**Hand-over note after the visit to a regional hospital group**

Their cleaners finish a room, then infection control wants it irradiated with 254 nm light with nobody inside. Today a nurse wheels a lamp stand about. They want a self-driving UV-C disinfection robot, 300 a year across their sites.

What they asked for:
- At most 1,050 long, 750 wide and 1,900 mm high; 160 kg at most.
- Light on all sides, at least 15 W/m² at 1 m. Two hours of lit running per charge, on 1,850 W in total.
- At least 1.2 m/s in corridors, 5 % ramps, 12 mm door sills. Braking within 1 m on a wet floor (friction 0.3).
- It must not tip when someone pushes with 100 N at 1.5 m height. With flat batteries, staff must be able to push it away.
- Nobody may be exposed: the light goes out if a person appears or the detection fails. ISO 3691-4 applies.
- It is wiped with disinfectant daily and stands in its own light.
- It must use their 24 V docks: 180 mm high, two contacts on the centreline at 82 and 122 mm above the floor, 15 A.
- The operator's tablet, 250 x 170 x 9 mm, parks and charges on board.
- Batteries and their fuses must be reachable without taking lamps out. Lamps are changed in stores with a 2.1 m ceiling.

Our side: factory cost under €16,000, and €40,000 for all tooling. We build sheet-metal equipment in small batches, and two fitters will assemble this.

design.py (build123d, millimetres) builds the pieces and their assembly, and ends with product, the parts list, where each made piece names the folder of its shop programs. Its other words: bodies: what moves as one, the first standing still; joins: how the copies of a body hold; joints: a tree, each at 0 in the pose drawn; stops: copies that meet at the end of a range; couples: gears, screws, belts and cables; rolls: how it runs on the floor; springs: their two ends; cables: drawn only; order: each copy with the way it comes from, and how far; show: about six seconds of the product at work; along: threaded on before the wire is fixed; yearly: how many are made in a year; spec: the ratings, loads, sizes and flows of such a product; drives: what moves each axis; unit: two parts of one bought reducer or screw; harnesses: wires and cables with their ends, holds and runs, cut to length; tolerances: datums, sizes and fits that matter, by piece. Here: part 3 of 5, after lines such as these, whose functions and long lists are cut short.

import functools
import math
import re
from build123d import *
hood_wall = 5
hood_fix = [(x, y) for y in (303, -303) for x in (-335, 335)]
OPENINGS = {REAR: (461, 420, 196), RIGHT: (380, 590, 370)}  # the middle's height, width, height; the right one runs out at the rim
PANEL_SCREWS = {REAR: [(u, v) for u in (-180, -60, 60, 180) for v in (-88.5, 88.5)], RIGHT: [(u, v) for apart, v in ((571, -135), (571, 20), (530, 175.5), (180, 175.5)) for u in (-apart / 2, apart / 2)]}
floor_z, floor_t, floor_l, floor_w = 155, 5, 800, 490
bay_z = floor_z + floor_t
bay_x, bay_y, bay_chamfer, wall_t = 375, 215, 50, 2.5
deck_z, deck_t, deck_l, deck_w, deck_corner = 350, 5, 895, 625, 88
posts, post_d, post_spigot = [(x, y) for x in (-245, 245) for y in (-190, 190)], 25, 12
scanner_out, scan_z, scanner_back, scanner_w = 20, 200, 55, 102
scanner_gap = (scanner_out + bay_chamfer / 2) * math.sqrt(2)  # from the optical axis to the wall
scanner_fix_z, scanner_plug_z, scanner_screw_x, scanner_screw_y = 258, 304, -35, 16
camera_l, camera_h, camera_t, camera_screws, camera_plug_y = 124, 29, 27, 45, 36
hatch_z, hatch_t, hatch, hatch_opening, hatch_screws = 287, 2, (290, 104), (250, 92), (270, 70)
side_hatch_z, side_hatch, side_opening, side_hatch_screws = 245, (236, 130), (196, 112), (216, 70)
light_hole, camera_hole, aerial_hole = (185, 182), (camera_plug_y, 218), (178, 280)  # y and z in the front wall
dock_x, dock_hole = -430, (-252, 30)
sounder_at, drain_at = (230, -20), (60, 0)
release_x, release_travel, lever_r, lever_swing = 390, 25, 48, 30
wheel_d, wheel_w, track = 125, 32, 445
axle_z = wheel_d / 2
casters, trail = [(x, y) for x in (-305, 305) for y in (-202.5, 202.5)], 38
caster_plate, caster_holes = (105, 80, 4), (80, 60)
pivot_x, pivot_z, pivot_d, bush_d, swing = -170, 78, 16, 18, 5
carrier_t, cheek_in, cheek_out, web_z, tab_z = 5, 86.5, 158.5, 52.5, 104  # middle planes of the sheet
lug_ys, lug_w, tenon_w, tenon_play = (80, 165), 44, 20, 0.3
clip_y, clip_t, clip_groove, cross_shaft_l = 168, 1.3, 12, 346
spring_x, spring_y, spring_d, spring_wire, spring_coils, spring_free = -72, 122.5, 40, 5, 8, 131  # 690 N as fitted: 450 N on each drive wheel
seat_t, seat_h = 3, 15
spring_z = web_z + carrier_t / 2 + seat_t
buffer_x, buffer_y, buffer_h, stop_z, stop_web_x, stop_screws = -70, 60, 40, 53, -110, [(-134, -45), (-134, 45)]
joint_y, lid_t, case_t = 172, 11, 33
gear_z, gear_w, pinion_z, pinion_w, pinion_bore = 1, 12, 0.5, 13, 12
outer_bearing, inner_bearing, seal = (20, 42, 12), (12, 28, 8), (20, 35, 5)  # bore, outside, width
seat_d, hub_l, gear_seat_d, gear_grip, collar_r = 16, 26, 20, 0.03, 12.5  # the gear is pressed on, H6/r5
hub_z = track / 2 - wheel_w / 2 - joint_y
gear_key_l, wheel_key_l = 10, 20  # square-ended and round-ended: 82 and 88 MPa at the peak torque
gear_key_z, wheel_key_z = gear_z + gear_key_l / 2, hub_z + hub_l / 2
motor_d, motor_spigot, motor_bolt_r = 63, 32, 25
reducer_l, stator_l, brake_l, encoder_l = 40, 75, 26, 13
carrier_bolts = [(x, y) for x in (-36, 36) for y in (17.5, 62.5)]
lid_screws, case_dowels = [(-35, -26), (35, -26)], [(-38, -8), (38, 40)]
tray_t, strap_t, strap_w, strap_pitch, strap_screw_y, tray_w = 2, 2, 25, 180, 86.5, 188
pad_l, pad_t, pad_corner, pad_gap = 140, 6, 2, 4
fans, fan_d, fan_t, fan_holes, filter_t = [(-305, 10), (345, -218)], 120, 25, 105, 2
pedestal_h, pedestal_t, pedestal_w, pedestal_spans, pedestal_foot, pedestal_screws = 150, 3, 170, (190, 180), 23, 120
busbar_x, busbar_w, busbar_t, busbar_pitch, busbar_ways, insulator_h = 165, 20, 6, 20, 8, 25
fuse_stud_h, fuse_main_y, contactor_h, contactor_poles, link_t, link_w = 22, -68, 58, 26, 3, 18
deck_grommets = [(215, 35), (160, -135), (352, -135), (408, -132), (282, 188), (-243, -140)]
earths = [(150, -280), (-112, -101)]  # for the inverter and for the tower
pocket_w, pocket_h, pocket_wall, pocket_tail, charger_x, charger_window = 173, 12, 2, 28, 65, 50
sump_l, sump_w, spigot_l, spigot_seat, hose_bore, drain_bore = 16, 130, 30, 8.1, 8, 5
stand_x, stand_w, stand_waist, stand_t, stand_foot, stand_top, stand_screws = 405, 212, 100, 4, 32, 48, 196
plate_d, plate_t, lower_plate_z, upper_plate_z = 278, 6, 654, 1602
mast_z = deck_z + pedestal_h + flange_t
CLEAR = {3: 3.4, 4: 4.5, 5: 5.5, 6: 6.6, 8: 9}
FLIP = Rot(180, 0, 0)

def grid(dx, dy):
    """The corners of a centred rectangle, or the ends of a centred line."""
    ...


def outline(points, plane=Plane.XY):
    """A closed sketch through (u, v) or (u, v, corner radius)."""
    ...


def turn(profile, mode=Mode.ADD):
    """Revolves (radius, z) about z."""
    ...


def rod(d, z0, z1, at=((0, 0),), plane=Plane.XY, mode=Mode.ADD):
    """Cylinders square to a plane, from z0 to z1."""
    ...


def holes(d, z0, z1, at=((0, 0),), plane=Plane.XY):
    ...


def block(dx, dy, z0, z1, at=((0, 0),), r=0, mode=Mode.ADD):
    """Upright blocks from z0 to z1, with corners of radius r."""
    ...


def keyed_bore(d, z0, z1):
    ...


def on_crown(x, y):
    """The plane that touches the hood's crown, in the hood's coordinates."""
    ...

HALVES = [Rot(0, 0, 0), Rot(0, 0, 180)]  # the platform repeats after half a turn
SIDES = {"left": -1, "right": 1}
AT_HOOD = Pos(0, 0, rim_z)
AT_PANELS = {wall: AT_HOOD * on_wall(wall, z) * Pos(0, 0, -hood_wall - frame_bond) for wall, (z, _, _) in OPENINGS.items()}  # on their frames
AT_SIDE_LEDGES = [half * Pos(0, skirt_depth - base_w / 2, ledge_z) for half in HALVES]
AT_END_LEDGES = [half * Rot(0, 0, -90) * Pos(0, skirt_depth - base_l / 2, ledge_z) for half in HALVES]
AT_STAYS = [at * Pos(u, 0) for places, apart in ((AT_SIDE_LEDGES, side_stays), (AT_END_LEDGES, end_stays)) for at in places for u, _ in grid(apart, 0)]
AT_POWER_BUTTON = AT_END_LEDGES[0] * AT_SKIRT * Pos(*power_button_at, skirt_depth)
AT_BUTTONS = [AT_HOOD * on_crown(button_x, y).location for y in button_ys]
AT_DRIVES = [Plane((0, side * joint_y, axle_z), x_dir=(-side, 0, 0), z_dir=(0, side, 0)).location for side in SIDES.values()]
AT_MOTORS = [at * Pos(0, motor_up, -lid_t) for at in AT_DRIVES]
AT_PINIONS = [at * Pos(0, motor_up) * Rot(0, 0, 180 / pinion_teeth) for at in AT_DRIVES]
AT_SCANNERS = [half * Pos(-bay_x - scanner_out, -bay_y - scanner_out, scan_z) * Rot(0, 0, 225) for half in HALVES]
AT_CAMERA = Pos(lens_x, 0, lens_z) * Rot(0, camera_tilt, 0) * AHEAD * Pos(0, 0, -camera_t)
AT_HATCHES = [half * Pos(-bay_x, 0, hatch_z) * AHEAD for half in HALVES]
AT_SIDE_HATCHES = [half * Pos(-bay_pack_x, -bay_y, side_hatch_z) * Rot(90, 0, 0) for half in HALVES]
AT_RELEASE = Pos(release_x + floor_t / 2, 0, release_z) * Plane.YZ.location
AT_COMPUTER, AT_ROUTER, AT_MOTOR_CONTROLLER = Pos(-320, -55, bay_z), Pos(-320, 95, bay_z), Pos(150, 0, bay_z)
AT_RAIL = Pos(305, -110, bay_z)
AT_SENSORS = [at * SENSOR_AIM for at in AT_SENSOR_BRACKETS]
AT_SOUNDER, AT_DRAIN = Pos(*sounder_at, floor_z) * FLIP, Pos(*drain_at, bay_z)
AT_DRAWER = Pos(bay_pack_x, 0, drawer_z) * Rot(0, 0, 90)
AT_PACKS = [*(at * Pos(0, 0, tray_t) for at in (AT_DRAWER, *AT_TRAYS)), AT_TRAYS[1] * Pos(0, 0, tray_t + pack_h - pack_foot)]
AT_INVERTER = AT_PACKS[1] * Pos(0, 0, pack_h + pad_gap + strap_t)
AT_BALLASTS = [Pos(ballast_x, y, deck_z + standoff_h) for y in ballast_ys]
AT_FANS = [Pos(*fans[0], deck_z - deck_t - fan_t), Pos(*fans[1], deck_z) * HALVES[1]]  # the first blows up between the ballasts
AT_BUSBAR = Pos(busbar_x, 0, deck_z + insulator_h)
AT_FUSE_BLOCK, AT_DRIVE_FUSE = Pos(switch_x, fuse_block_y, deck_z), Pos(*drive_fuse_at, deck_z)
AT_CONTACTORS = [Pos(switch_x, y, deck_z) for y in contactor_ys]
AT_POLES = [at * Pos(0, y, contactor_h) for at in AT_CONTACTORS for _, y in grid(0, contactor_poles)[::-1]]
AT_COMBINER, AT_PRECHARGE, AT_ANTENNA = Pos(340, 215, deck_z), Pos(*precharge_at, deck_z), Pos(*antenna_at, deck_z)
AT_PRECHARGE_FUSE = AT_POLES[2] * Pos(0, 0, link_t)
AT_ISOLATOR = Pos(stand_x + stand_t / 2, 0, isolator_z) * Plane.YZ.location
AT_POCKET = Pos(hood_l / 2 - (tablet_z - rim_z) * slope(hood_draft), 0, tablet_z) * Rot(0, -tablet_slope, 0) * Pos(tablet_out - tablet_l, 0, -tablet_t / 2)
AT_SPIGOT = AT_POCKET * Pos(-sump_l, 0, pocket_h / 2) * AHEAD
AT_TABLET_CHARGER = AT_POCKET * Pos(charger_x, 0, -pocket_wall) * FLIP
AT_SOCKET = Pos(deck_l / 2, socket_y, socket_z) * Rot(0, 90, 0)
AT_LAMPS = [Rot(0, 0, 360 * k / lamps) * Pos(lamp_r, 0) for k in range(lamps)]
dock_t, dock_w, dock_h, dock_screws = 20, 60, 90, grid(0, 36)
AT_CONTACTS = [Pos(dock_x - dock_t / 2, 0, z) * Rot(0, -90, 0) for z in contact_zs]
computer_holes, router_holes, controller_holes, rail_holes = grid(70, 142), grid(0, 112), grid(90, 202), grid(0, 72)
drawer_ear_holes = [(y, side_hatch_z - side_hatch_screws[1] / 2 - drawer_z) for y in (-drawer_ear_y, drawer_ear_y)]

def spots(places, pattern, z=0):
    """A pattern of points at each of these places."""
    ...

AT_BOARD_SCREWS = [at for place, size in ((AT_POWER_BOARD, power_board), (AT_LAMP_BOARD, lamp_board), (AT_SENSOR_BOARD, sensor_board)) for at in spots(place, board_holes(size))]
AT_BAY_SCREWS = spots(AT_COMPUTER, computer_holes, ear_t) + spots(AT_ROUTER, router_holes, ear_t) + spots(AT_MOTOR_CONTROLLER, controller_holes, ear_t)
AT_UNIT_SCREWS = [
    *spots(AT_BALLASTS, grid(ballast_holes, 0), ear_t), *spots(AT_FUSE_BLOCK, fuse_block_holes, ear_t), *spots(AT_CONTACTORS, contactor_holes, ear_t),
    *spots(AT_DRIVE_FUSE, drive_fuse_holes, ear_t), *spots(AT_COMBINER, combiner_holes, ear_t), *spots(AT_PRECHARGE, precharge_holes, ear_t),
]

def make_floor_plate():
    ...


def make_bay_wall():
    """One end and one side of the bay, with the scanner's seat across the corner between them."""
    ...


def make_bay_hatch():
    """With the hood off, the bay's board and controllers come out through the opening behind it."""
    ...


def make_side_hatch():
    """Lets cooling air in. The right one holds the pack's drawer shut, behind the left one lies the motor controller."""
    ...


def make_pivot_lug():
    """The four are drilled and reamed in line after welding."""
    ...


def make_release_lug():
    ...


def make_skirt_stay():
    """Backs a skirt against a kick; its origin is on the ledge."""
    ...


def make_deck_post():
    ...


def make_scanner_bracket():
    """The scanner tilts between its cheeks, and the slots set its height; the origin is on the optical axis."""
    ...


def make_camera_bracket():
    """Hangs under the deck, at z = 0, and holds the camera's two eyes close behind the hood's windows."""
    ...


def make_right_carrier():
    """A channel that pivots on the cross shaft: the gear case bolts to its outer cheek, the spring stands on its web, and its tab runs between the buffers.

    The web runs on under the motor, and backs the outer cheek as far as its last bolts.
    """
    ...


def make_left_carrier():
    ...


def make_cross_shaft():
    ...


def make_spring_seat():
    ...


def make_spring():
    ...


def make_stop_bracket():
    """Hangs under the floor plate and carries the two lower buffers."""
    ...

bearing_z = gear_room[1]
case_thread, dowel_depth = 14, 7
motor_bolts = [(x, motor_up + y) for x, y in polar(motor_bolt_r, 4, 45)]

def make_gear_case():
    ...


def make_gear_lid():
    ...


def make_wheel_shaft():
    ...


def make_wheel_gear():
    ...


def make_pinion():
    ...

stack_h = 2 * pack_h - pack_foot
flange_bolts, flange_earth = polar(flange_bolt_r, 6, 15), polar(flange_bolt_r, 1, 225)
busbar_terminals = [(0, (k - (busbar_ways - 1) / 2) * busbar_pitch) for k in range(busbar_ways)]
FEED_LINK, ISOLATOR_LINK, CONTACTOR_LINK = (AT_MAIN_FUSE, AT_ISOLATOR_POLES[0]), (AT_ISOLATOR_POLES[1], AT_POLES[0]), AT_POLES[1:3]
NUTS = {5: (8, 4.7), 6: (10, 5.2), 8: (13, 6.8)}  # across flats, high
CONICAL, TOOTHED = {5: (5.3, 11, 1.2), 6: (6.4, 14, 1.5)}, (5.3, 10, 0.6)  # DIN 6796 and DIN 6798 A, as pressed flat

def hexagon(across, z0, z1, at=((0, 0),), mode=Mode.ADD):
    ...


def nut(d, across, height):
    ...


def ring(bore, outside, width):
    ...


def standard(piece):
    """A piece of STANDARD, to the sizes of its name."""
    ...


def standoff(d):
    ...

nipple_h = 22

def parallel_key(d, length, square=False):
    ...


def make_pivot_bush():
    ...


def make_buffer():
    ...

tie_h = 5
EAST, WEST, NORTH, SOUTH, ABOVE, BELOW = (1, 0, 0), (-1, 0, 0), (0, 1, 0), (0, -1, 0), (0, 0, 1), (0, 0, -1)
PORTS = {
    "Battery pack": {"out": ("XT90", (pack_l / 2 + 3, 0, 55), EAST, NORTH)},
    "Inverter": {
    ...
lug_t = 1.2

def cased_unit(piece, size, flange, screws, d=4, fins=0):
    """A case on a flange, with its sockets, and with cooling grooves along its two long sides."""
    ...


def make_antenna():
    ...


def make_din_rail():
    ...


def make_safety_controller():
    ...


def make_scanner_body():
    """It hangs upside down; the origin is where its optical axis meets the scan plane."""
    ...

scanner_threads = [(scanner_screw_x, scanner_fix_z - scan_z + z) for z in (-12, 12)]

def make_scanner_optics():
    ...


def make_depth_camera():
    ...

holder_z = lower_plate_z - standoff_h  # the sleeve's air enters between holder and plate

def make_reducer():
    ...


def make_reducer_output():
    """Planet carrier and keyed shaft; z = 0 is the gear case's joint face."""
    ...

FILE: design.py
def make_motor_stator():
    with BuildPart() as stator:
        rod(motor_d, -reducer_l - stator_l, -reducer_l)
        holes(33, -reducer_l - stator_l + 9, -reducer_l - 9)
        holes(8.1, -reducer_l - stator_l, -reducer_l)
    return stator.part


def make_motor_rotor():
    tail = -reducer_l - stator_l
    with BuildPart() as rotor:
        rod(8, tail - brake_l - 8, -19)
        rod(32, tail + 9.2, -reducer_l - 9.2)
        rod(44, tail - 6, tail - 3)  # brake disc
        rod(30, tail - brake_l - 6, tail - brake_l - 5)  # code wheel
    return rotor.part


def make_motor_brake():
    face = -reducer_l - stator_l
    with BuildPart() as brake:
        rod(motor_d - 4, face - brake_l, face)
        holes(46, face - 6.2, face - 2.8)
        holes(10, face - brake_l, face)
    return brake.part


lever_z = -reducer_l - stator_l - brake_l - 1.1


def make_brake_lever():
    """The hand release: turned about the motor's axis, its ramps lift the armature, and the brake's springs turn it back."""
    with BuildPart() as lever:
        rod(motor_d - 4, -1, 1)
        block(10, lever_r + 5, -1, 1, [(0, -(lever_r + 5) / 2)], r=4)
        holes(motor_d - 11.8, -1, 1)
        holes(3, -1, 1, [(0, -lever_r)])
    return lever.part


release_rod = 72


def make_release_guide():
    with BuildPart() as guide:
        rod(16, -40, 0)
        hexagon(22, 0, 6)
        holes(8.1, -40, 6)
    return guide.part


def make_release_handle():
    """Pulled, it frees both brakes without power, and its ratchet keeps it out until it is twisted."""
    with BuildPart() as handle:
        rod(8, -release_rod, 66)
        rod(10, -21, 21, [(0, 66)], Plane.YZ)
        holes(3, -4, 4, [(0, 4 - release_rod)], Plane.YZ)
    return handle.part


def make_motor_encoder():
    face = -reducer_l - stator_l - brake_l
    with BuildPart() as encoder:
        rod(motor_d - 12, face - encoder_l, face)
        holes(34, face - encoder_l + 3, face)
    return encoder.part


tread = 12
tread_key = [(wheel_d / 2 - tread + up, z) for up, z in ((0, -4), (3, -4), (3, 4), (0, 4))]  # the tread is cast over this rib


def make_tyre():
    half, r = wheel_w / 2, wheel_d / 2
    with BuildPart() as tyre:
        turn([(r - tread, -half), (r, -half, 7), (r, half, 7), (r - tread, half), *tread_key[::-1]])
    return tyre.part


def make_drive_wheel():
    half, rim = wheel_w / 2, wheel_d / 2 - tread
    with BuildPart() as wheel:
        turn([(0, -half), (18, -half), (21, -4), (rim - 8, -4), (rim - 5, -half), (rim, -half), *tread_key, (rim, half), (rim - 5, half), (rim - 8, 4), (21, 4), (18, hub_l - half), (0, hub_l - half)])
        keyed_bore(seat_d, -half, hub_l - half)
    return wheel.part


def make_caster_wheel():
    half, rim = wheel_w / 2, wheel_d / 2 - tread
    with BuildPart() as wheel:
        turn([(5.05, -half - 2.7), (14, -half - 2.7), (rim - 6, 1 - half), (rim, -half), *tread_key, (rim, half), (rim - 6, half - 1), (14, half + 2.7), (5.05, half + 2.7)])
    return wheel.part


def make_caster_plate():
    with BuildPart() as plate:
        block(*caster_plate[:2], floor_z - caster_plate[2], floor_z, r=8)
        rod(68, floor_z - 10, floor_z)
        rod(16, floor_z - 20, floor_z)
        rod(24, floor_z - 20, floor_z - 16.2)
        holes(CLEAR[8], 0, floor_z, grid(*caster_holes))
    return plate.part


def make_caster_fork():
    crown, inside = floor_z - 16, wheel_w / 2 + 3
    with BuildPart() as fork:
        rod(70, crown, crown + 5.8)
        leg = [(-26, crown + 1), (trail - 12, axle_z - 13, 10), (trail + 15, axle_z - 13, 10), (26, crown + 1)]
        for side in SIDES.values():
            extrude(outline(leg, Plane.XZ.offset(side * (inside + 1.5))), 1.5, both=True)
            rod(17, side * (inside + 3), side * (inside + 7), [(trail, axle_z)], Plane.XZ)
        rod(10, -inside, inside, [(trail, axle_z)], Plane.XZ)
        holes(16.2, crown, floor_z)
    return fork.part


# ---------------------------------------------------------------- wiring
# Rails:
#   +24V_PACKS   four packs in parallel (21 to 29.4 V), each fused inside (40 A) and again on the fuse block; the chargers come in through diodes
#   +24V         behind a way of 7.5 A and the isolator's second pole: the power board (5.6 A, and 6.1 A on empty packs), by Mini-Fit plugs of 9 A
#   +24V_MAIN    behind the 125 A fuse, the isolator and two contactors in series: inverter (54 A, wired for the 72 A of undimmed lamps), and drive fuse (30 A) to the motor controller
#   +24V_PC, _SAFE, _SCAN   behind the power board's relay, each with a fuse: computer, router and the motor controller's logic; safety controller; scanners
#   +24V_LED, _AUX   held at 24 V by the power board's 60 W converter, each with a fuse: light strips; fans, tablet charger, lamp board and motion sensors
#   L, N, PE     230 V, 5.1 A from the inverter (wired for 7 A); the lamp board fuses it and switches it to each of the four ballasts
# Motors, brakes and encoders: motor controller, by a lead each. Lamps: two to a ballast, four PTFE wires each.
# Light strips, power and arming buttons, rear fan, tablet charger, sounder: power board, which also reads the packs' voltage. Front fan: lamp board.
# The sounder warns for 15 s before the lamps strike, and for 2 s before the robot moves off.
# The lamp board measures each ballast's current: 1.28 A is due at 75 % output, and under 1 A (a dead lamp, ballast or relay) the run is broken off and reported as failed.
# The safety controller has three pairs of outputs:
#   Contactors   The stop button or the socket's pilot drops both, once the drives have stopped. At a start both mirror contacts must read open; the first
#                closes, the 10 ohm resistor across the second charges the bus (2.9 A at most, 0.25 s with 25 mF), and the second follows 1.5 s later.
#                A slow fuse of 1 A at the tap guards the resistor and its leads.
#   Drives       A scanner's outputs, overspeed, a hand-released brake or the stop button take RUN away, and the motors brake at 1 m/s2, which a wet ramp
#                bears: 1.25 s and 0.78 m from full speed, in a field of 1.3 m. At standstill, or after 1.4 s, both STO lines and the brakes' only supply follow.
#                The encoders' signals choose the scanners' fields over the FIELD pair. A scanner leaves the contactors on, and puts the lamps out.
#   Lamps        The relays' coils and the inverter's enable are fed only during a run, while both scanners' fields are clear and both pulsed loops through all four motion sensors
#                are closed: a person, a dead or unplugged sensor, or a broken or crossed core puts the lamps out. The inverter starts first, so LIT
#                shows a welded relay at each run; LIT that stays on after a run drops the contactors.

RGB = "+24V_LED", "RED", "GREEN", "BLUE"
CAN = "CANH", "CANL"
LINK = "+24V_AUX", "GND", *CAN
FIELD = "FIELD_A", "FIELD_B"
LOOPS = [("PULSE_A", "PULSE_B"), *((f"LOOP_A{k}", f"LOOP_B{k}") for k in (1, 2, 3)), ("CLEAR_A", "CLEAR_B")]  # before, between and behind the sensors
MAST = "+24V_AUX", "GND", *LOOPS[0], *LOOPS[-1]
LAMP_GUARD = *LOOPS[0], *LOOPS[-1], "+24V_COILS", "ENABLE", "LIT", "GND"
DRIVE_GUARD = "+24V_BRAKES", "GND", "STO1", "STO2", "RUN", "LEVERS_HOME", "LEFT_A", "LEFT_B", "RIGHT_A", "RIGHT_B"
BUTTONS = "TEST1", "STOP1", "TEST2", "STOP2", "+24V_SAFE", "START", "ARM", "GND"
PINS = {
    "Power board": {
        "J1": ("+24V", "GND"), "J2": ("+24V_PC", "GND", *CAN, "A1", "B1", "A2", "B2"), "J3": ("+24V_PC", "GND"),
        "J4": ("+24V_SAFE", "GND", "OSSD1A", "OSSD1B", "OSSD2A", "OSSD2B", *FIELD, *CAN),
        **{f"J{4 + k}": (f"A{k}", "+24V_SCAN", f"B{k}", f"OSSD{k}A", f"OSSD{k}B", "GND", *FIELD) for k in (1, 2)},
        "J7": (*CAN, "GND", "+24V_PC"), "J8": 2 * RGB, "J9": 2 * RGB, "J10": ("POWER", "GND"), "J11": LINK,
        "J12": ("+24V_AUX", "FAN", "+24V_AUX", "GND", "ARM", "GND"), "J13": ("+24V_AUX", "SOUNDER"),
    },
    "Lamp board": {"J1": ("L", "N", "PE"), **{f"J{k + 1}": (f"L{k}", "N", "PE") for k in range(1, 5)}, "J6": LINK + LAMP_GUARD, "J7": ("+24V_AUX", "FAN"), "J8": MAST, "J9": ("ENABLE", "GND")},
    "Sensor board": {**{f"J{k}": (*MAST[:2], *LOOPS[k - 1], *LOOPS[k]) for k in range(1, 5)}, "J5": MAST},
}

AT_EARTHS = [Pos(*at, deck_z) for at in earths] + [Pos(*flange_earth[0], mast_z)]
inner_x, inner_y, under_deck, pedestal_z = bay_x - wall_t, bay_y - wall_t, deck_z - deck_t, deck_z + pedestal_h
hood_tie = Plane(AT_HOOD * on_crown(385, -125).location * Pos(0, 0, -hood_wall - 0.1) * FLIP)
wall_ties = 170, 60, -50, -160
TIES = {  # host, place, the face's normal, the way of the bundle, its diameter
    **{f"right {k}": ("Bay wall-2", (x, inner_y, 312), SOUTH, WEST, 8) for k, x in enumerate(wall_ties, 1)},
    **{f"left {k}": ("Bay wall-1", (x, -inner_y, 312), NORTH, WEST, 11) for k, x in enumerate(wall_ties, 1)},
    **{f"bay pack {k}": ("Bay wall-2", (x, inner_y, 240), SOUTH, EAST, 11) for k, x in enumerate((10, 75, 140), 1)},
    **{f"dock {k}": ("Bay wall-2", (x, inner_y, 333), SOUTH, EAST, 9) for k, x in enumerate(wall_ties[::-1], 1)},
    **{f"socket {k}": ("Deck-1", (372, y, deck_z), ABOVE, NORTH, 8) for k, y in enumerate((-55, 25, 105), 1)},
    "floor": ("Floor plate-1", (228, 100, bay_z), ABOVE, SOUTH, 11),
    "dock under": ("Floor plate-1", (-345, dock_hole[1], floor_z), BELOW, EAST, 9), "dock over": ("Floor plate-1", (dock_hole[0], 110, bay_z), ABOVE, NORTH, 9),
    "lights 1": ("Floor plate-1", (-388, 222, bay_z), ABOVE, NORTH, 6), "lights 2": ("Floor plate-1", (388, -222, bay_z), ABOVE, SOUTH, 6),
    "front wall": ("Bay wall-1", (-inner_x, 150, 262), EAST, BELOW, 5), "rear wall": ("Bay wall-2", (inner_x, -100, 200), WEST, SOUTH, 5),
    "pack 2": ("Deck-1", (222, -85, deck_z), ABOVE, NORTH, 11), "pack 3": ("Deck-1", (185, 150, deck_z), ABOVE, SOUTH, 11),
    "pack 4": ("Deck-1", (212, 175, deck_z), ABOVE, SOUTH, 11),
    "pocket": ("Tablet pocket-1", (AT_POCKET * Pos(92, -68, -pocket_wall)).position, -Plane(AT_POCKET).z_dir, -Plane(AT_POCKET).x_dir, 3),
    "mast foot": ("Deck-1", (0, -15, deck_z), ABOVE, SOUTH, 5), "mast way": ("Inner pedestal-1", (-65, -pedestal_spans[1] / 2, 400), SOUTH, WEST, 5),
    "lamps left": ("Outer pedestal-1", (-78, -72, pedestal_z), ABOVE, EAST, 5), "lamps right": ("Outer pedestal-1", (-78, 72, pedestal_z), ABOVE, EAST, 5),
    "lamps rear": ("Outer pedestal-1", (78, 72, pedestal_z), ABOVE, EAST, 5),
    "stand": ("Pocket stand-1", (stand_x - stand_t / 2, -39, 462), WEST, ABOVE, 6),
    "hood": ("Hood-1", hood_tie.origin, hood_tie.z_dir, -hood_tie.y_dir, 6),
    "mast top": ("Upper lamp plate-1", (-48, 0, upper_plate_z + plate_t), ABOVE, EAST, 5),
}
AT_TIES = [Plane(at, x_dir=along, z_dir=normal).location for _, at, normal, along, _ in TIES.values()]
BREAKOUTS = {
    "board": ((300, 150, 235), (-0.6, 0.8, 0)), "front": ((-290, 150, 275), WEST), "left": ((232, -70, 285), SOUTH),
    "supply under": ((*deck_grommets[0], 310), ABOVE), "supply over": ((*deck_grommets[0], 365), ABOVE), "drive": ((*deck_grommets[1], 365), BELOW),
    "safety under": ((*deck_grommets[2], 320), ABOVE), "safety over": ((*deck_grommets[2], 375), ABOVE),
    "charge": ((240, 185, 400), SOUTH), "lamps 2": ((-150, -35, 545), EAST), "lamps 3": ((-130, 60, 550), EAST),
}
HOLDS = {
    **{name: {"tie": f"Tie mount-{k}", "at": Vector(at) + Vector(normal) * (tie_h + d / 2), "along": along} for k, (name, (_, at, normal, along, d)) in enumerate(TIES.items(), 1)},
    **{name: {"at": at, "along": along} for name, (at, along) in BREAKOUTS.items()},
}
BAY_OPEN, DECK_OPEN, CAP_OPEN = "Ledge screw-1", "Lower plate screw-1", "Board screw-9"
COVERED = "Pocket screw-1"  # the packs are plugged only when every lug is fast and covered, with the isolator off
hood_plug = {"by": "Micro-Fit 2x4", "at": (388, -110, 484), "row": EAST}


def port(copy, place, key, **more):
    """The end of a harness at one of a unit's PORTS."""
    by, at, out, row = PORTS[copy.rsplit("-", 1)[0]][key]
    mouth = Plane(place * Plane(at, x_dir=row, z_dir=out).location)
    return {"on": copy, "by": by, "at": mouth.origin, "out": mouth.z_dir, "row": mouth.x_dir, **more}


def jack(board, ref, **more):
    return {"board": f"{board} board-1", "ref": ref, **more}


def lug(copy, d, at, out, row=ABOVE, **more):
    return {"on": copy, "by": f"ring M{d}", "at": at, "out": out, "row": row, **more}


def fused(way):
    return port("Fuse block-1", AT_FUSE_BLOCK, f"way {way}", after=DECK_OPEN)


def grounded(way, out=EAST):
    return lug("Busbar-1", 6, (AT_BUSBAR * Pos(*busbar_terminals[way - 1], busbar_t)).position, out, after=DECK_OPEN)


def earthed(k, out):
    """A toothed washer under the ring bites through the aluminium's oxide."""
    return lug(f"Toothed washer-{k}", 5, (AT_EARTHS[k - 1] * Pos(0, 0, TOOTHED[2])).position, out)


def colour(net, pin):
    named = {"GND": "black", "N": "blue", "PE": "green-yellow", "CANH": "yellow", "CANL": "green", "RED": "orange", "GREEN": "green", "BLUE": "blue"}
    return "red" if net[0] == "+" else named.get(net, ("brown", "white", "grey", "violet", "pink", "orange", "blue", "yellow")[(pin - 1) % 8])


def wires(a, b, nets, size, amps, first=1):
    """Single wires from the pins of a, from first on, to the pins of b in turn."""
    return [[net, f"{a}.{first + k}", f"{b}.{k + 1}", f"{size} {colour(net, first + k)}", amps] for k, net in enumerate(nets)]


def cable(kind, a, b, nets, amps, first=1, shift=0):
    """Cores from the pins of a, from first on, to the pins of b that lie shift further on."""
    carrying = lambda net: re.fullmatch(r"\+.*|GND|N|L\d?", net)
    return {"kind": kind, "from": a, "to": b, "cores": [[net, str(k), str(k + shift), colour(net, k), amps if carrying(net) else 0.02] for k, net in enumerate(nets, first)]}


def pair(size, amps, net="+24V_PACKS"):
    """From a two-pole plug to two rings."""
    return [[net, "plug.1", "plus.1", f"{size} red", amps], ["GND", "plug.2", "minus.1", f"{size} black", amps]]


def harness(name, after, ends, runs, **content):
    stops = [stop for run in runs for stop in (run["via"] if isinstance(run, dict) else run) if isinstance(stop, str)]
    return {"name": name, "after": after, "ends": ends, "holds": {stop: HOLDS[stop] for stop in stops if stop not in ends}, "runs": runs, **content}


def covered(cover, *via):
    return {"via": list(via), "cover": cover}


def row(name, count, length):
    """A run along a row of tie mounts, with the same free length between each two."""
    return [stop for k in range(1, count + 1) for stop in (length, f"{name} {k}")][1:]


def light_ends(k):
    """The two tapes that meet at a closed corner: the front right one, or the rear left."""
    return {"side": port(f"Side LED tape-{3 - k}", AT_SIDE_LEDGES[2 - k], "lead"), "end": port(f"End LED tape-{k}", AT_END_LEDGES[k - 1], "lead")}


def light_runs(k):
    at = lambda *point: (HALVES[k - 1] * Pos(*point)).position
    return [covered("sleeve", f"lights {k}", 85, at(-398, 243, 179), at(-421, 262, 178), "side"), covered("sleeve", f"lights {k}", 80, at(-400, 242, 183), at(-422, 247, 179), "end")]


LIGHT_WIRES = wires("lights", "side", RGB, "AWG26", 0.3) + wires("lights", "end", RGB, "AWG26", 0.2, 5)
POWER_PINS, LAMP_PINS, SENSOR_PINS = PINS.values()
PACK_WIRE, CHARGE_WIRE = "6 mm2 silicone", "2.5 mm2 silicone"
board_amps = 6.1

HARNESSES = [
    harness("Platform", BAY_OPEN, {
        "a": jack("Power", "J2", keyed="black housing"), "b": jack("Power", "J3", keyed="black housing"), "lights": jack("Power", "J8", keyed="white housing"), "c": jack("Power", "J10"),
        "computer": port("Computer-1", AT_COMPUTER, "supply"), "router": port("Router-1", AT_ROUTER, "supply"), "button": port("Power switch-1", AT_POWER_BUTTON, "plug"), **light_ends(1),
    }, [
        ["a", 65, "board"], ["b", 65, "board"], ["lights", 75, "board"], ["c", 100, "board"],
        covered("braid", "board", 175, (236, 168, 285), *row("right", 4, 112), 155, (-236, 166, 308), "front"),
        ["front", 85, "router"], covered("ties", "front", 345, (-335, 100, 285), (-325, -70, 285), "computer"),
        covered("sleeve", "front", 100, (-352, 150, 288), "front wall", 155, (-352, 178, 195), (-bay_x, *light_hole), "lights 1"), *light_runs(1), ["lights 1", 70, (-395, 240, 165), (-407, 224, 163), "button"],
    ], cables=[cable("6x0.14 twisted pair cable", "a", "computer", POWER_PINS["J2"][2:], 0, 3)], wires=[
        *wires("a", "computer", POWER_PINS["J2"][:2], "AWG20", 1.5), *wires("b", "router", POWER_PINS["J3"], "AWG22", 0.2),
        *wires("c", "button", POWER_PINS["J10"], "AWG26", 0.01), *LIGHT_WIRES,
    ]),
    harness("Rear lights", BAY_OPEN, {"lights": jack("Power", "J9", keyed="white housing"), **light_ends(2)}, [
        covered("sleeve", "lights", 130, (352, -20, 215), "rear wall", 145, (355, -165, 185), (bay_x, -light_hole[0], light_hole[1]), "lights 2"), *light_runs(2),
    ], wires=LIGHT_WIRES),

    harness("Left side", BAY_OPEN, {
        "a": jack("Power", "J5", keyed="yellow housing"), "b": jack("Power", "J11"), "guard": port("Safety controller-1", AT_RAIL, "lamps", keyed="coding pin"),
        "scanner": port("Scanner body-1", AT_SCANNERS[0], "system"), "lamp": jack("Lamp", "J6", after=DECK_OPEN),
    }, [
        ["a", 140, "left"], ["b", 125, "left"], covered("ties", "left", 170, (216, -165, 305), *row("left", 4, 112)), ["guard", 175, (262, -152, 315), (222, -172, 320), "left 1"],
        ["left 4", 195, (-232, -165, 300), (-285, -148, 296), "scanner"], ["left 4", 295, (-212, -165, 318), (*deck_grommets[5], deck_z), (-255, -190, 420), "lamp"],
    ], cables=[
        cable("8x0.14 screened cable", "a", "scanner", POWER_PINS["J5"], 0.25), cable("4x0.25 twisted pair cable", "b", "lamp", LINK, 0.4),
        cable("8x0.14 cable", "guard", "lamp", LAMP_GUARD, 0.1, shift=len(LINK)),
    ]),
    harness("Rear scanner", BAY_OPEN, {"a": jack("Power", "J6", keyed="yellow housing"), "b": port("Scanner body-2", AT_SCANNERS[1], "system")}, [["a", 165, "b"]],
            cables=[cable("8x0.14 screened cable", "a", "b", POWER_PINS["J6"], 0.25)]),
    harness("Safety link", BAY_OPEN, {"a": jack("Power", "J4", keyed="red housing"), "b": port("Safety controller-1", AT_RAIL, "board", keyed="coding pin")}, [covered("braid", "a", 160, (294, -52, 288), "b")],
            wires=wires("a", "b", POWER_PINS["J4"], "AWG22", 1.2)),
    harness("Drive guard", BAY_OPEN, {"a": port("Safety controller-1", AT_RAIL, "drives", keyed="coding pin"), "b": port("Motor controller-1", AT_MOTOR_CONTROLLER, "safety", keyed="black housing")},
            [["a", 190, (238, -104, 305), "b"]], cables=[cable("10x0.14 screened cable", "a", "b", DRIVE_GUARD, 0.8)]),
    harness("Motor bus", BAY_OPEN, {"a": jack("Power", "J7"), "b": port("Motor controller-1", AT_MOTOR_CONTROLLER, "can")}, [covered("twisted", "a", 145, (225, 70, 245), "b")],
            wires=wires("a", "b", POWER_PINS["J7"], "AWG24", 0.1)),
    harness("Sounder", BAY_OPEN, {"a": jack("Power", "J13"), "b": port("Sounder-1", AT_SOUNDER, "plug")}, [covered("twisted", "a", 75, "b")], wires=wires("a", "b", POWER_PINS["J13"], "AWG24", 0.03)),
    harness("Drain", BAY_OPEN, {
        "a": {"on": "Drain spigot-1", "by": "fitting", "at": (AT_SPIGOT * Pos(0, 0, spigot_l)).position, "out": Plane(AT_SPIGOT).z_dir, "after": COVERED},
        "b": {"on": "Drain nipple-1", "by": "fitting", "at": (*drain_at, bay_z + nipple_h), "out": ABOVE},
    }, [["a", 345, (105, 0, 420), (*drain_at, deck_z), "b"]], cables=[{"kind": "PU hose 10x8", "d": hose_bore + 2, "from": "a", "to": "b"}]),
    harness("Network", BAY_OPEN, {"a": port("Computer-1", AT_COMPUTER, "lan"), "b": port("Router-1", AT_ROUTER, "lan")}, [["a", 160, (-300, 35, 268), "b"]],
            cables=[{"kind": "Cat6", "d": 5.5, "from": "a", "to": "b", "amps": 0.05}]),
    harness("Camera", BAY_OPEN, {"a": port("Computer-1", AT_COMPUTER, "usb"), "b": port("Depth camera-1", AT_CAMERA, "usb", after=DECK_OPEN)}, [["a", 245, (-326, -20, 255), (-330, 25, 226), (-bay_x, *camera_hole), (-420, camera_plug_y, 222), "b"]],
            cables=[{"kind": "USB cable", "d": 4, "from": "a", "to": "b", "amps": 0.6}]),
    harness("Aerial", BAY_OPEN, {"a": port("Router-1", AT_ROUTER, "aerial"), "b": port("Antenna-1", AT_ANTENNA, "feed", after=DECK_OPEN)}, [["a", 165, (-343, 160, 258), (-bay_x, *aerial_hole), "b"]],
            cables=[{"kind": "coax", "d": 2.8, "from": "a", "to": "b", "amps": 0.05}]),

    harness("Bay supply", BAY_OPEN, {
        "plug": port("Battery pack-1", AT_PACKS[0], "out", after="@drawer"), "plus": fused(2), "minus": grounded(4),
        "a": jack("Power", "J1", keyed="red housing"), "b": fused(3), "c": grounded(5), "isolator": port("Isolator-1", AT_ISOLATOR, "second pole", after=DECK_OPEN),
    }, [
        covered("sleeve", "plug", 162, (-116, 205, 251), (-80, 192, 250), (-50, 189, 244), "bay pack 1") | {"dressed": True},
        [*row("bay pack", 3, 67), 180, (208, 165, 195), "floor", 185, (222, 45, 205), "supply under"], ["a", 140, "supply under"],
        ["supply under", 60, "supply over", 45, "plus"], ["supply over", 70, "minus"], ["supply over", 60, "b"], ["supply over", 55, "c"],
        ["supply over", 190, (228, 36, 410), (290, 28, 426), "isolator"],
    ], wires=pair(PACK_WIRE, 26) + [["+24V_PACKS", "b.1", "isolator.1", "AWG18 red", board_amps], ["+24V", "isolator.2", "a.1", "AWG18 red", board_amps], ["GND", "a.2", "c.1", "AWG18 black", board_amps]]),
    harness("Drive supply", BAY_OPEN, {
        "plug": port("Motor controller-1", AT_MOTOR_CONTROLLER, "supply"), "plus": port("Drive fuse-1", AT_DRIVE_FUSE, "out", after=DECK_OPEN), "minus": grounded(1, WEST),
    }, [
        ["plus", 120, (175, -160, 392), "drive", 220, (165, -120, 290), (183, -45, 262), "plug"], ["minus", 110, (135, -90, 388), (150, -125, 394), "drive"],
    ], wires=pair(CHARGE_WIRE, 24, "+24V_DRIVE")),
    harness("Left pack", DECK_OPEN, {"plug": port("Battery pack-2", AT_PACKS[1], "out", after=COVERED), "plus": fused(1), "minus": grounded(3)}, [
        ["plug", 195, (200, -180, 405), "pack 2", 130, (236, 5, 368), "plus"], ["pack 2", 95, (212, -40, 370), "minus"],
    ], wires=pair(PACK_WIRE, 26)),
    harness("Lower right pack", DECK_OPEN, {"plug": port("Battery pack-3", AT_PACKS[2], "out", after=COVERED), "plus": fused(4), "minus": grounded(6, WEST)}, [
        ["plug", 110, (175, 195, 385), "pack 3", 105, (205, 105, 366), "plus"], ["pack 3", 165, (145, 115, 365), (132, 55, 376), "minus"],
    ], wires=pair(PACK_WIRE, 26)),
    harness("Upper right pack", DECK_OPEN, {"plug": port("Battery pack-4", AT_PACKS[3], "out", after=COVERED), "plus": fused(5), "minus": grounded(7)}, [
        ["plug", 210, (195, 222, 440), (210, 212, 375), "pack 4", 85, "plus"], ["pack 4", 155, (212, 85, 382), "minus"],
    ], wires=pair(PACK_WIRE, 26)),
    harness("Charge", DECK_OPEN, {"plug": port("Charge combiner-1", AT_COMBINER, "out", keyed="the only male plug"), "plus": fused(6), "minus": grounded(8)}, [
        ["plug", 120, (285, 212, 425), "charge", 70, (232, 155, 382), "plus"], ["charge", 145, (205, 100, 398), "minus"],
    ], wires=pair(CHARGE_WIRE, 15)),
    harness("Dock", BAY_OPEN, {
        "plug": port("Charge combiner-1", AT_COMBINER, "dock", after=DECK_OPEN, keyed="the two inputs are alike"),
        **{end: lug(f"Contact nut-{k}", 6, (at * Pos(0, 0, -dock_t - NUTS[6][1])).position, NORTH, EAST) for k, (end, at) in enumerate(zip(("plus", "minus"), AT_CONTACTS), 1)},
    }, [
        ["plus", 95, (-395, 40, 132), "dock under"], ["minus", 115, (-392, 40, 105), "dock under"],
        covered("sleeve", "dock under", 225, (-275, dock_hole[1], 128), (*dock_hole, floor_z), (dock_hole[0], 55, 188), "dock over", 260, (-245, 150, 215), (-222, 165, 315), "dock 1"),
        covered("sleeve", *row("dock", 4, 112), 315, (236, 164, 322), (272, 174, 324), (*deck_grommets[4], deck_z), (288, 228, 405), (305, 245, 432), "plug"),
    ], wires=pair(CHARGE_WIRE, 15, "+29V_DOCK")),
    harness("Socket", "Socket screw-1", {
        "a": port("Charging socket-1", AT_SOCKET, "power", pitch=10), "b": port("Charge combiner-1", AT_COMBINER, "cable", after=DECK_OPEN, keyed="the two inputs are alike"),
    }, [
        covered("sleeve", "a", 225, (394, -165, 285), (410, -128, deck_z), (390, -100, 378), "socket 1"), [*row("socket", 3, 81), 145, (362, 160, 420), "b"],
    ], wires=wires("a", "b", ("+29V_CABLE", "GND"), CHARGE_WIRE, 15)),
    harness("Inverter plus", DECK_OPEN, {"a": lug("Contactor-2", 6, AT_POLES[3].position, SOUTH), "b": port("Inverter-1", AT_INVERTER, "plus")}, [["a", 225, (250, -220, 455), "b"]],
            wires=wires("a", "b", ["+24V_MAIN"], "25 mm2 silicone", 72)),
    harness("Inverter minus", DECK_OPEN, {"a": grounded(2), "b": port("Inverter-1", AT_INVERTER, "minus")}, [["a", 255, (220, -70, 415), (205, -160, 480), "b"]],
            wires=wires("a", "b", ["GND"], "25 mm2 silicone", 72)),
    harness("Drive link", DECK_OPEN, {"a": lug("Contactor-2", 6, (AT_POLES[3] * Pos(0, 0, lug_t)).position, WEST), "b": port("Drive fuse-1", AT_DRIVE_FUSE, "in")},
            [["a", 185, (243, -165, 400), (250, -240, 378), "b"]], wires=wires("a", "b", ["+24V_MAIN"], "25 mm2 silicone", 24)),
    harness("Precharge in", DECK_OPEN, {"a": port("Precharge fuse-1", AT_PRECHARGE_FUSE, "lead"), "b": port("Precharge resistor-1", AT_PRECHARGE, "in")},
            [covered("sleeve", "a", 150, (235, -120, 375), (256, -170, 360), "b")], wires=wires("a", "b", ["+24V_PRECHARGE"], CHARGE_WIRE, 2.9)),
    harness("Precharge out", DECK_OPEN, {"a": port("Precharge resistor-1", AT_PRECHARGE, "out"), "b": port("Drive fuse-1", Pos(0, 0, lug_t) * AT_DRIVE_FUSE, "in", out=SOUTH)},
            [covered("sleeve", "a", 114, (257, -296, 359), (222, -303, 370), "b")], wires=wires("a", "b", ["+24V_MAIN"], CHARGE_WIRE, 2.9)),
    harness("Earth", DECK_OPEN, {"a": earthed(1, NORTH), "b": port("Inverter-1", AT_INVERTER, "earth")}, [["a", 155, (158, -250, 380), (170, -272, 445), "b"]],
            wires=wires("a", "b", ["PE"], "2.5 mm2 flex", 0)),
    harness("Tower earth", DECK_OPEN, {"a": earthed(2, WEST), "b": earthed(3, WEST)},
            [["a", 220, (-133, -100, 375), (-122, -85, 430), (-112, -55, 490), "b"]], wires=wires("a", "b", ["PE"], "2.5 mm2 flex", 0)),
    # Every upper end is a plug that passes the deck's grommets.
    harness("Controls", BAY_OPEN, {
        **{key: port("Safety controller-1", AT_RAIL, key, keyed="coding pin") for key in ("field", "contactors")}, "a": jack("Power", "J12", keyed="white housing"),
        **{f"coil {k}": port(f"Contactor-{k}", at, "coil", after=DECK_OPEN, keyed=f"marked {k}") for k, at in enumerate(AT_CONTACTORS, 1)},
        "fan": port("Fan-2", AT_FANS[1], "plug", after=DECK_OPEN), "charger": port("Tablet charger-1", AT_TABLET_CHARGER, "plug", after=COVERED, keyed="black housing"),
        "pilot": port("Charging socket-1", AT_SOCKET, "pilot", pitch=7, after=DECK_OPEN), "buttons": {**hood_plug, "out": NORTH, "mates": "Buttons.plug"},
    }, [
        ["field", 70, "safety under"], ["contactors", 65, "safety under"], covered("braid", "a", 205, (345, -48, 280), "safety under"), covered("braid", "safety under", 60, "safety over", 150, (385, -75, 415), "stand"),
        ["safety over", 65, (342, -125, 398), "coil 2"], ["safety over", 110, (348, -90, 398), "coil 1"], ["safety over", 95, (335, -132, 398), (316, -132, 368), "fan"],
        ["safety over", 200, (380, -137, 398), (405, -138, deck_z), (400, -180, 295), "pilot"], ["stand", 100, (372, -55, 476), "pocket", 50, "charger"], ["stand", 80, "buttons"],
    ], wires=[
        *wires("field", "buttons", BUTTONS[:6], "AWG24", 0.01), *wires("field", "pilot", ("+24V_SAFE", "PILOT"), "AWG22", 0.01, 7),
        *(wire for k in (1, 2) for wire in wires("contactors", f"coil {k}", (f"+K{k}", "GND", "+24V_SAFE", f"OPEN{k}"), "AWG24", 0.1, 4 * k - 3)),
        *wires("a", "fan", POWER_PINS["J12"][:2], "AWG24", 0.2), *wires("a", "charger", POWER_PINS["J12"][2:4], "AWG24", 0.4, 3),
        ["ARM", "a.5", "buttons.7", "AWG24 pink", 0.01], ["GND", "a.6", "buttons.8", "AWG24 black", 0.01],
    ]),
    # The hood parts at one plug, behind the rear panel.
    harness("Buttons", "Button nut-3", {
        "plug": {**hood_plug, "out": SOUTH, "mates": "Controls.buttons"}, "stop": port("Stop switch-1", AT_BUTTONS[0], "plug"),
        "start": port("Button body-1", AT_BUTTONS[1], "plug", keyed="green housing"), "arming": port("Button body-2", AT_BUTTONS[2], "plug", keyed="white housing"),
    }, [
        covered("braid", "plug", 235, (385, -190, 505), (385, -195, 570), "hood"),
        ["hood", 115, (392, -68, 548), "arming"], ["hood", 165, (385, -70, 555), (392, -20, 540), "start"], covered("sleeve", "hood", 215, (376, -70, 555), (386, 25, 538), "stop"),
    ], wires=wires("plug", "stop", BUTTONS[:4], "AWG24", 0.01) + wires("plug", "start", BUTTONS[4:6], "AWG24", 0.01, 5) + wires("plug", "arming", BUTTONS[6:], "AWG24", 0.01, 7)),

    harness("Mains", DECK_OPEN, {"a": port("Inverter-1", AT_INVERTER, "mains", keyed="coding pin"), "b": jack("Lamp", "J1", keyed="coding pin")}, [["a", 180, (-285, -175, 480), "b"]],
            cables=[cable("3x1.5 cable", "a", "b", LAMP_PINS["J1"], 7)]),
    harness("Inverter enable", DECK_OPEN, {"a": jack("Lamp", "J9"), "b": port("Inverter-1", AT_INVERTER, "enable")}, [covered("twisted", "a", 160, (-295, -260, 450), "b")],
            wires=wires("a", "b", LAMP_PINS["J9"], "AWG24", 0.01)),
    harness("Front fan", DECK_OPEN, {"a": jack("Lamp", "J7"), "b": port("Fan-1", AT_FANS[0], "plug")},
            [covered("sleeve", "b", 230, (-256, -118, 328), (-249, -136, deck_z), (-252, -160, 392), (-285, -198, 400), "a")], wires=wires("a", "b", LAMP_PINS["J7"], "AWG24", 0.2)),
    # The loop under the cap lets it be lifted far enough to pull this one plug.
    harness("Mast", DECK_OPEN, {"a": jack("Lamp", "J8"), "b": jack("Sensor", "J5")}, [
        ["b", 335, (18, -10, 1640), (45, -60, 1626), (-35, -80, 1626), (-84, -35, 1622), "mast top", 1355, (-8, 0, 1604), (0, 0, 1560), (0, 4, 480), (0, 22, 390), "mast foot"],
        ["mast foot", 180, (0, -55, 390), (0, -88, 412), (-25, -110, 408), "mast way", 380, (-150, -121, 400), (-235, -121, 415), (-258, -225, 435), "a"],
    ], cables=[cable("6x0.14 screened PTFE cable", "a", "b", MAST, 0.05)]),
]
for (k, name), at in zip(enumerate(SIDES, 1), AT_MOTORS):
    leads = {
        "motor": ("stator", 285, {"wires": wires("a", "b", "UVW", "2.5 mm2 silicone", 15)}),
        "brake": ("brake", 290, {"wires": wires("a", "b", ("+BRAKE", "GND", "LEVER_IN", "LEVER_OUT"), "AWG24 silicone", 0.4)}),
        "encoder": ("encoder", 295, {"cables": [cable("8x0.14 screened robot cable", "a", "b", ("+5V", "GND", "HALL_U", "HALL_V", "HALL_W", "A", "B", "INDEX"), 0.1)]}),
    }
    for what, (part, length, content) in leads.items():
        ends = {"a": port(f"Motor {part}-{k}", at, "lead"), "b": port("Motor controller-1", AT_MOTOR_CONTROLLER, f"{name} {what}", keyed=f"marked {name}")}
        HARNESSES.append(harness(f"{name.title()} {what}", BAY_OPEN, ends, [["a", length, (3, ends["a"]["at"].Y, 210), (65, ends["a"]["at"].Y, 280), "b"]], **content))
LAMP_RUNS = [  # the two lamps of each ballast, and the way to them
    ((7, 8), [["plug", 165, (-165, -80, 520), "lamps left", 170, (-20, -105, 550), "a"], ["lamps left", 235, (0, -85, 535), (65, -82, 560), "b"]]),
    ((5, 6), [["plug", 105, "lamps 2", 105, "a"], ["lamps 2", 130, "b"]]),
    ((4, 3), [["plug", 130, "lamps 3", 100, "a"], ["lamps 3", 190, (-30, 105, 570), "b"]]),
    ((2, 1), [["plug", 165, (-165, 80, 520), "lamps right", 170, (0, 92, 520), "lamps rear", 145, (108, 78, 545), "a"], ["lamps rear", 170, (118, 45, 545), "b"]]),
]
for k, (at, (holders, runs), length) in enumerate(zip(AT_BALLASTS, LAMP_RUNS, (217, 274, 341, 413)), 1):
    ends = {"a": jack("Lamp", f"J{k + 1}", keyed="coding pin"), "b": port(f"Ballast-{k}", at, "mains", keyed="coding pin")}
    way = (25 * k - 420, -150, 478), (12 * k - 395, at.position.Y - 35, 510 + 8 * k)
    HARNESSES.append(harness(f"Ballast {k}", DECK_OPEN, ends, [["a", length, *way, "b"]], cables=[cable("3x1 cable", "a", "b", LAMP_PINS[f"J{k + 1}"], 1.75)]))
    ends = {"plug": port(f"Ballast-{k}", at, "lamps", keyed=f"marked {k}"), **{end: port(f"Lampholder-{n}", AT_LAMPS[n - 1] * Pos(0, 0, holder_z), "lead") for end, n in zip("ab", holders)}}
    cathodes = [wire for end, n, first in zip("ab", holders, (1, 5)) for wire in wires("plug", end, [f"LAMP{n}{pin}" for pin in "ABCD"], "0.5 mm2 PTFE 600 V", 2.1, first)]
    HARNESSES.append(harness(f"Lamps {k}", DECK_OPEN, ends, [covered("white braid", *run) for run in runs], wires=cathodes))
for k, at in enumerate(AT_SENSORS, 1):
    ends = {"a": jack("Sensor", f"J{k}", keyed="the four are alike"), "b": port(f"Motion sensor-{k}", at, "lead")}
    HARNESSES.append(harness(f"Sensor {k}", CAP_OPEN, ends, [covered("twisted", "b", 135, "a")], wires=wires("a", "b", SENSOR_PINS[f"J{k}"], "AWG26 PTFE", 0.01)))

# ---------------------------------------------------------------- assembly

AT_CASTERS = [Pos(*at) for at in casters]
AT_CASTER_WHEELS = [at * Pos(trail, 0, axle_z) * Rot(90, 0, 0) for at in AT_CASTERS]
AT_WHEELS = [at * Pos(0, 0, hub_z + wheel_w / 2) for at in AT_DRIVES]
AT_SEATS = [Pos(spring_x, side * spring_y, z) * way for z, way in ((spring_z - seat_t, Rot()), (floor_z, FLIP)) for side in SIDES.values()]
AT_BUSHES = [Pos(pivot_x, side * (y + way * carrier_t / 2), pivot_z) * Rot(-90 * side * way, 0, 0) for side in SIDES.values() for y, way in ((cheek_in, -1), (cheek_out, 1))]
AT_HOOD_FIX = [Pos(x, y, deck_z) * Rot(0, 0, 0 if y > 0 else 180) for x, y in hood_fix]
AT_SCANNER_BRACKETS = [at * Pos(0, 0, scanner_fix_z - scan_z) for at in AT_SCANNERS]
ORIGIN, HERE = Location(), [(0, 0)]
AT_CASTER_STUDS, AT_STOP_STUDS = ([at * FLIP for at in spots(places, pattern, floor_z)] for places, pattern in ((AT_CASTERS, grid(*caster_holes)), (ORIGIN, stop_screws)))
AT_SEAT_HOLES = [at * Pos(-scanner_gap, y) * Rot(0, 90, 0) for at in AT_SCANNER_BRACKETS for _, y in grid(0, 2 * scanner_screw_y)]
AT_HATCH_HOLES = spots(AT_HATCHES, grid(*hatch_screws)) + spots(AT_SIDE_HATCHES, grid(*side_hatch_screws))
AT_LEVERS = [at * Pos(0, 0, lever_z) * Rot(0, 0, side * lever_swing / 2) for at, side in zip(AT_MOTORS, SIDES.values())]
AT_PANEL_HOLES = [at for wall in OPENINGS for at in spots(AT_PANELS[wall], PANEL_SCREWS[wall])]
AT_DRAWER_EARS = spots(AT_DRAWER * Plane.YZ.location, drawer_ear_holes, bay_y)
AT_TERMINALS = spots([*FEED_LINK, *ISOLATOR_LINK, AT_POLES[1]], HERE, link_t) + spots(AT_POLES[3], HERE, 2 * lug_t) + spots(AT_BUSBAR, busbar_terminals, busbar_t + lug_t)
AT_CONTACT_WASHERS = [at * Pos(0, 0, -dock_t - NUTS[6][1] - lug_t) * FLIP for at in AT_CONTACTS]
AT_FAN_GUARDS = [AT_FANS[0] * FLIP, AT_FANS[1] * Pos(0, 0, fan_t)]
plate_top, sleeve_z, clamp_z = upper_plate_z + plate_t, lower_plate_z + plate_t, tray_t + stack_h + pad_gap
AT_RINGS, AT_VENT_RINGS = spots(AT_LAMPS, HERE, lower_plate_z), [at * FLIP for at in spots(AT_LAMPS, HERE, plate_top)]


def placed(piece, places):
    return [at * piece for at in places]


if __name__ == "__main__":
    assembly = Compound(children=[
        Pos(0, 0, floor_z) * make_floor_plate(),  # Floor plate-1
        *placed(make_bay_wall(), spots(HALVES, HERE, bay_z)),  # Bay wall
        *placed(make_deck_post(), spots(ORIGIN, posts, bay_z)),  # Deck post
        *placed(make_pivot_lug(), [Pos(pivot_x, side * y, pivot_z) * Rot(90, 0, 0) for side in SIDES.values() for y in lug_ys]),  # Pivot lug
        AT_RELEASE * Pos(0, 0, -floor_t / 2) * make_release_lug(),  # Release lug-1
        *placed(make_caster_plate(), AT_CASTERS),  # Caster plate
        *placed(make_caster_fork(), AT_CASTERS),  # Caster fork
        *placed(make_caster_wheel(), AT_CASTER_WHEELS),  # Caster wheel
        *placed(make_tyre(), AT_CASTER_WHEELS),  # Caster tyre
        *placed(standard("Floor stud"), [at * FLIP for at in spots(AT_CASTER_STUDS + AT_STOP_STUDS, HERE, -floor_t)]),  # Floor stud
        *placed(standard("Floor nut"), spots(AT_CASTER_STUDS, HERE, caster_plate[2]) + spots(AT_STOP_STUDS, HERE, floor_t)),  # Floor nut
        *placed(make_skirt_stay(), AT_STAYS),  # Skirt stay
        *placed(make_bay_hatch(), AT_HATCHES),  # Bay hatch
        *placed(make_side_hatch(), AT_SIDE_HATCHES),  # Side hatch
        *placed(standard("Wall nut"), [at * FLIP for at in spots(AT_SEAT_HOLES + AT_HATCH_HOLES, HERE, -wall_t)]),  # Wall nut
        *placed(standard("Wall screw"), spots(AT_SEAT_HOLES, HERE, wall_t) + spots(AT_HATCH_HOLES, HERE, hatch_t)),  # Wall screw

        ORIGIN * make_left_carrier(),  # Left carrier-1
        ORIGIN * make_right_carrier(),  # Right carrier-1
        *placed(make_pivot_bush(), AT_BUSHES),  # Pivot bush
        Pos(pivot_x, 0, pivot_z) * Rot(90, 0, 0) * make_cross_shaft(),  # Cross shaft-1
        *placed(standard("Shaft clip"), [Pos(pivot_x, side * clip_y, pivot_z) * Rot(-90 * side, 0, 0) * Rot(0, 0, -90 * side) for side in SIDES.values()]),  # Shaft clip
        *placed(make_spring_seat(), AT_SEATS),  # Spring seat
        *placed(standard("Seat screw"), spots(AT_SEATS, HERE, seat_h)),  # Seat screw
        *placed(make_spring(), spots(Pos(spring_x, 0), grid(0, 2 * spring_y), spring_z)),  # Spring
        Pos(0, 0, floor_z) * make_stop_bracket(),  # Stop bracket-1
        *placed(make_buffer(), [at * way for z, way in ((floor_z, FLIP), (stop_z, Rot())) for at in spots(Pos(buffer_x, 0), grid(0, 2 * buffer_y), z)]),  # Buffer

        *placed(make_gear_case(), AT_DRIVES),  # Gear case
        *placed(make_gear_lid(), AT_DRIVES),  # Gear lid
        *placed(make_wheel_shaft(), AT_DRIVES),  # Wheel shaft
        *placed(make_wheel_gear(), spots(AT_DRIVES, HERE, gear_z)),  # Wheel gear
        *placed(parallel_key(gear_seat_d, gear_key_l, square=True), spots(AT_DRIVES, HERE, gear_key_z)),  # Gear key
        *placed(parallel_key(seat_d, wheel_key_l), spots(AT_DRIVES, HERE, wheel_key_z)),  # Wheel key
        *placed(ring(12.1, 17, gear_z), AT_DRIVES),  # Shim
        *placed(ring(27.4, *outer_bearing[1:]), spots(AT_DRIVES, HERE, bearing_z)),  # Outer bearing cup
        *placed(ring(outer_bearing[0], 27, outer_bearing[2]), spots(AT_DRIVES, HERE, bearing_z)),  # Outer bearing core
        *placed(ring(17.5, *inner_bearing[1:]), spots(AT_DRIVES, HERE, -inner_bearing[2])),  # Inner bearing cup
        *placed(ring(inner_bearing[0], 17.1, inner_bearing[2]), spots(AT_DRIVES, HERE, -inner_bearing[2])),  # Inner bearing core
        *placed(ring(*seal), spots(AT_DRIVES, HERE, case_t - seal[2])),  # Lip seal
        *placed(standard("Case dowel"), spots(AT_DRIVES, case_dowels, dowel_depth - 14)),  # Case dowel
        *placed(standard("Lid screw"), [at * FLIP for at in spots(AT_DRIVES, lid_screws, -lid_t)]),  # Lid screw
        *placed(standard("Carrier bolt"), [at * FLIP for at in spots(AT_DRIVES, carrier_bolts, -lid_t - carrier_t)]),  # Carrier bolt
        *placed(make_reducer(), AT_MOTORS),  # Reducer
        *placed(make_reducer_output(), AT_PINIONS),  # Reducer output
        *placed(make_motor_stator(), AT_MOTORS),  # Motor stator
        *placed(make_motor_rotor(), AT_MOTORS),  # Motor rotor
        *placed(make_motor_brake(), AT_MOTORS),  # Motor brake
        *placed(make_motor_encoder(), AT_MOTORS),  # Motor encoder
        *placed(make_brake_lever(), AT_LEVERS),  # Brake lever
        AT_RELEASE * make_release_guide(),  # Release guide-1
        AT_RELEASE * make_release_handle(),  # Release handle-1
        *placed(nut(16, 19, 3), [AT_RELEASE * Pos(0, 0, -floor_t) * FLIP, AT_ANTENNA * Pos(0, 0, -deck_t) * FLIP]),  # Panel nut
        *placed(standard("Motor screw"), spots(AT_DRIVES, motor_bolts, -lid_t / 2)),  # Motor screw
        *placed(make_pinion(), spots(AT_PINIONS, HERE, pinion_z)),  # Pinion
        *placed(ring(5.3, 15, 1.2), spots(AT_PINIONS, HERE, pinion_z + pinion_w)),  # Pinion washer
        *placed(standard("Pinion screw"), spots(AT_PINIONS, HERE, pinion_z + pinion_w + 1.2)),  # Pinion screw
        *placed(make_drive_wheel(), AT_WHEELS),  # Drive wheel
        *placed(make_tyre(), AT_WHEELS),  # Drive tyre
        *placed(ring(6.6, 22, 2), spots(AT_DRIVES, HERE, hub_z + hub_l)),  # Wheel washer
        *placed(standard("Wheel screw"), spots(AT_DRIVES, HERE, hub_z + hub_l + 2)),  # Wheel screw

        *placed(make_scanner_bracket(), AT_SCANNER_BRACKETS),  # Scanner bracket
        *placed(make_scanner_body(), AT_SCANNERS),  # Scanner body
        *placed(make_scanner_optics(), AT_SCANNERS),  # Scanner optics
        *placed(standard("Scanner screw"), [at * Pos(x, side * (scanner_w / 2 + wall_t), z) * Rot(-90 * side, 0, 0) for at in AT_SCANNERS for side in SIDES.values() for x, z in scanner_threads]),  # Scanner screw
        AT_CAMERA * make_depth_camera(),  # Depth camera-1
        Pos(0, 0, under_deck) * make_camera_bracket(),  # Camera bracket-1
        *placed(standard("Camera screw"), [at * FLIP for at in spots(AT_CAMERA, grid(camera_screws, 0), -stand_t)]),  # Camera screw
        AT_COMPUTER * cased_unit("Computer", (90, 130, 40), (90, 154), computer_holes, fins=3),  # Computer-1
        AT_ROUTER * cased_unit("Router", (70, 100, 30), (40, 124), router_holes),  # Router-1
        AT_ANTENNA * make_antenna(),  # Antenna-1
        AT_MOTOR_CONTROLLER * cased_unit("Motor controller", (110, 190, 45), (110, 214), controller_holes, fins=3),  # Motor controller-1
        AT_RAIL * make_din_rail(),  # DIN rail-1
        AT_RAIL * make_safety_controller(),  # Safety controller-1
        *placed(standard("Unit screw"), AT_BAY_SCREWS + spots(AT_RAIL, rail_holes, 1) + AT_UNIT_SCREWS),  # Unit screw
        *placed(standoff(3), AT_BOARD_SCREWS[:8]),  # Board standoff
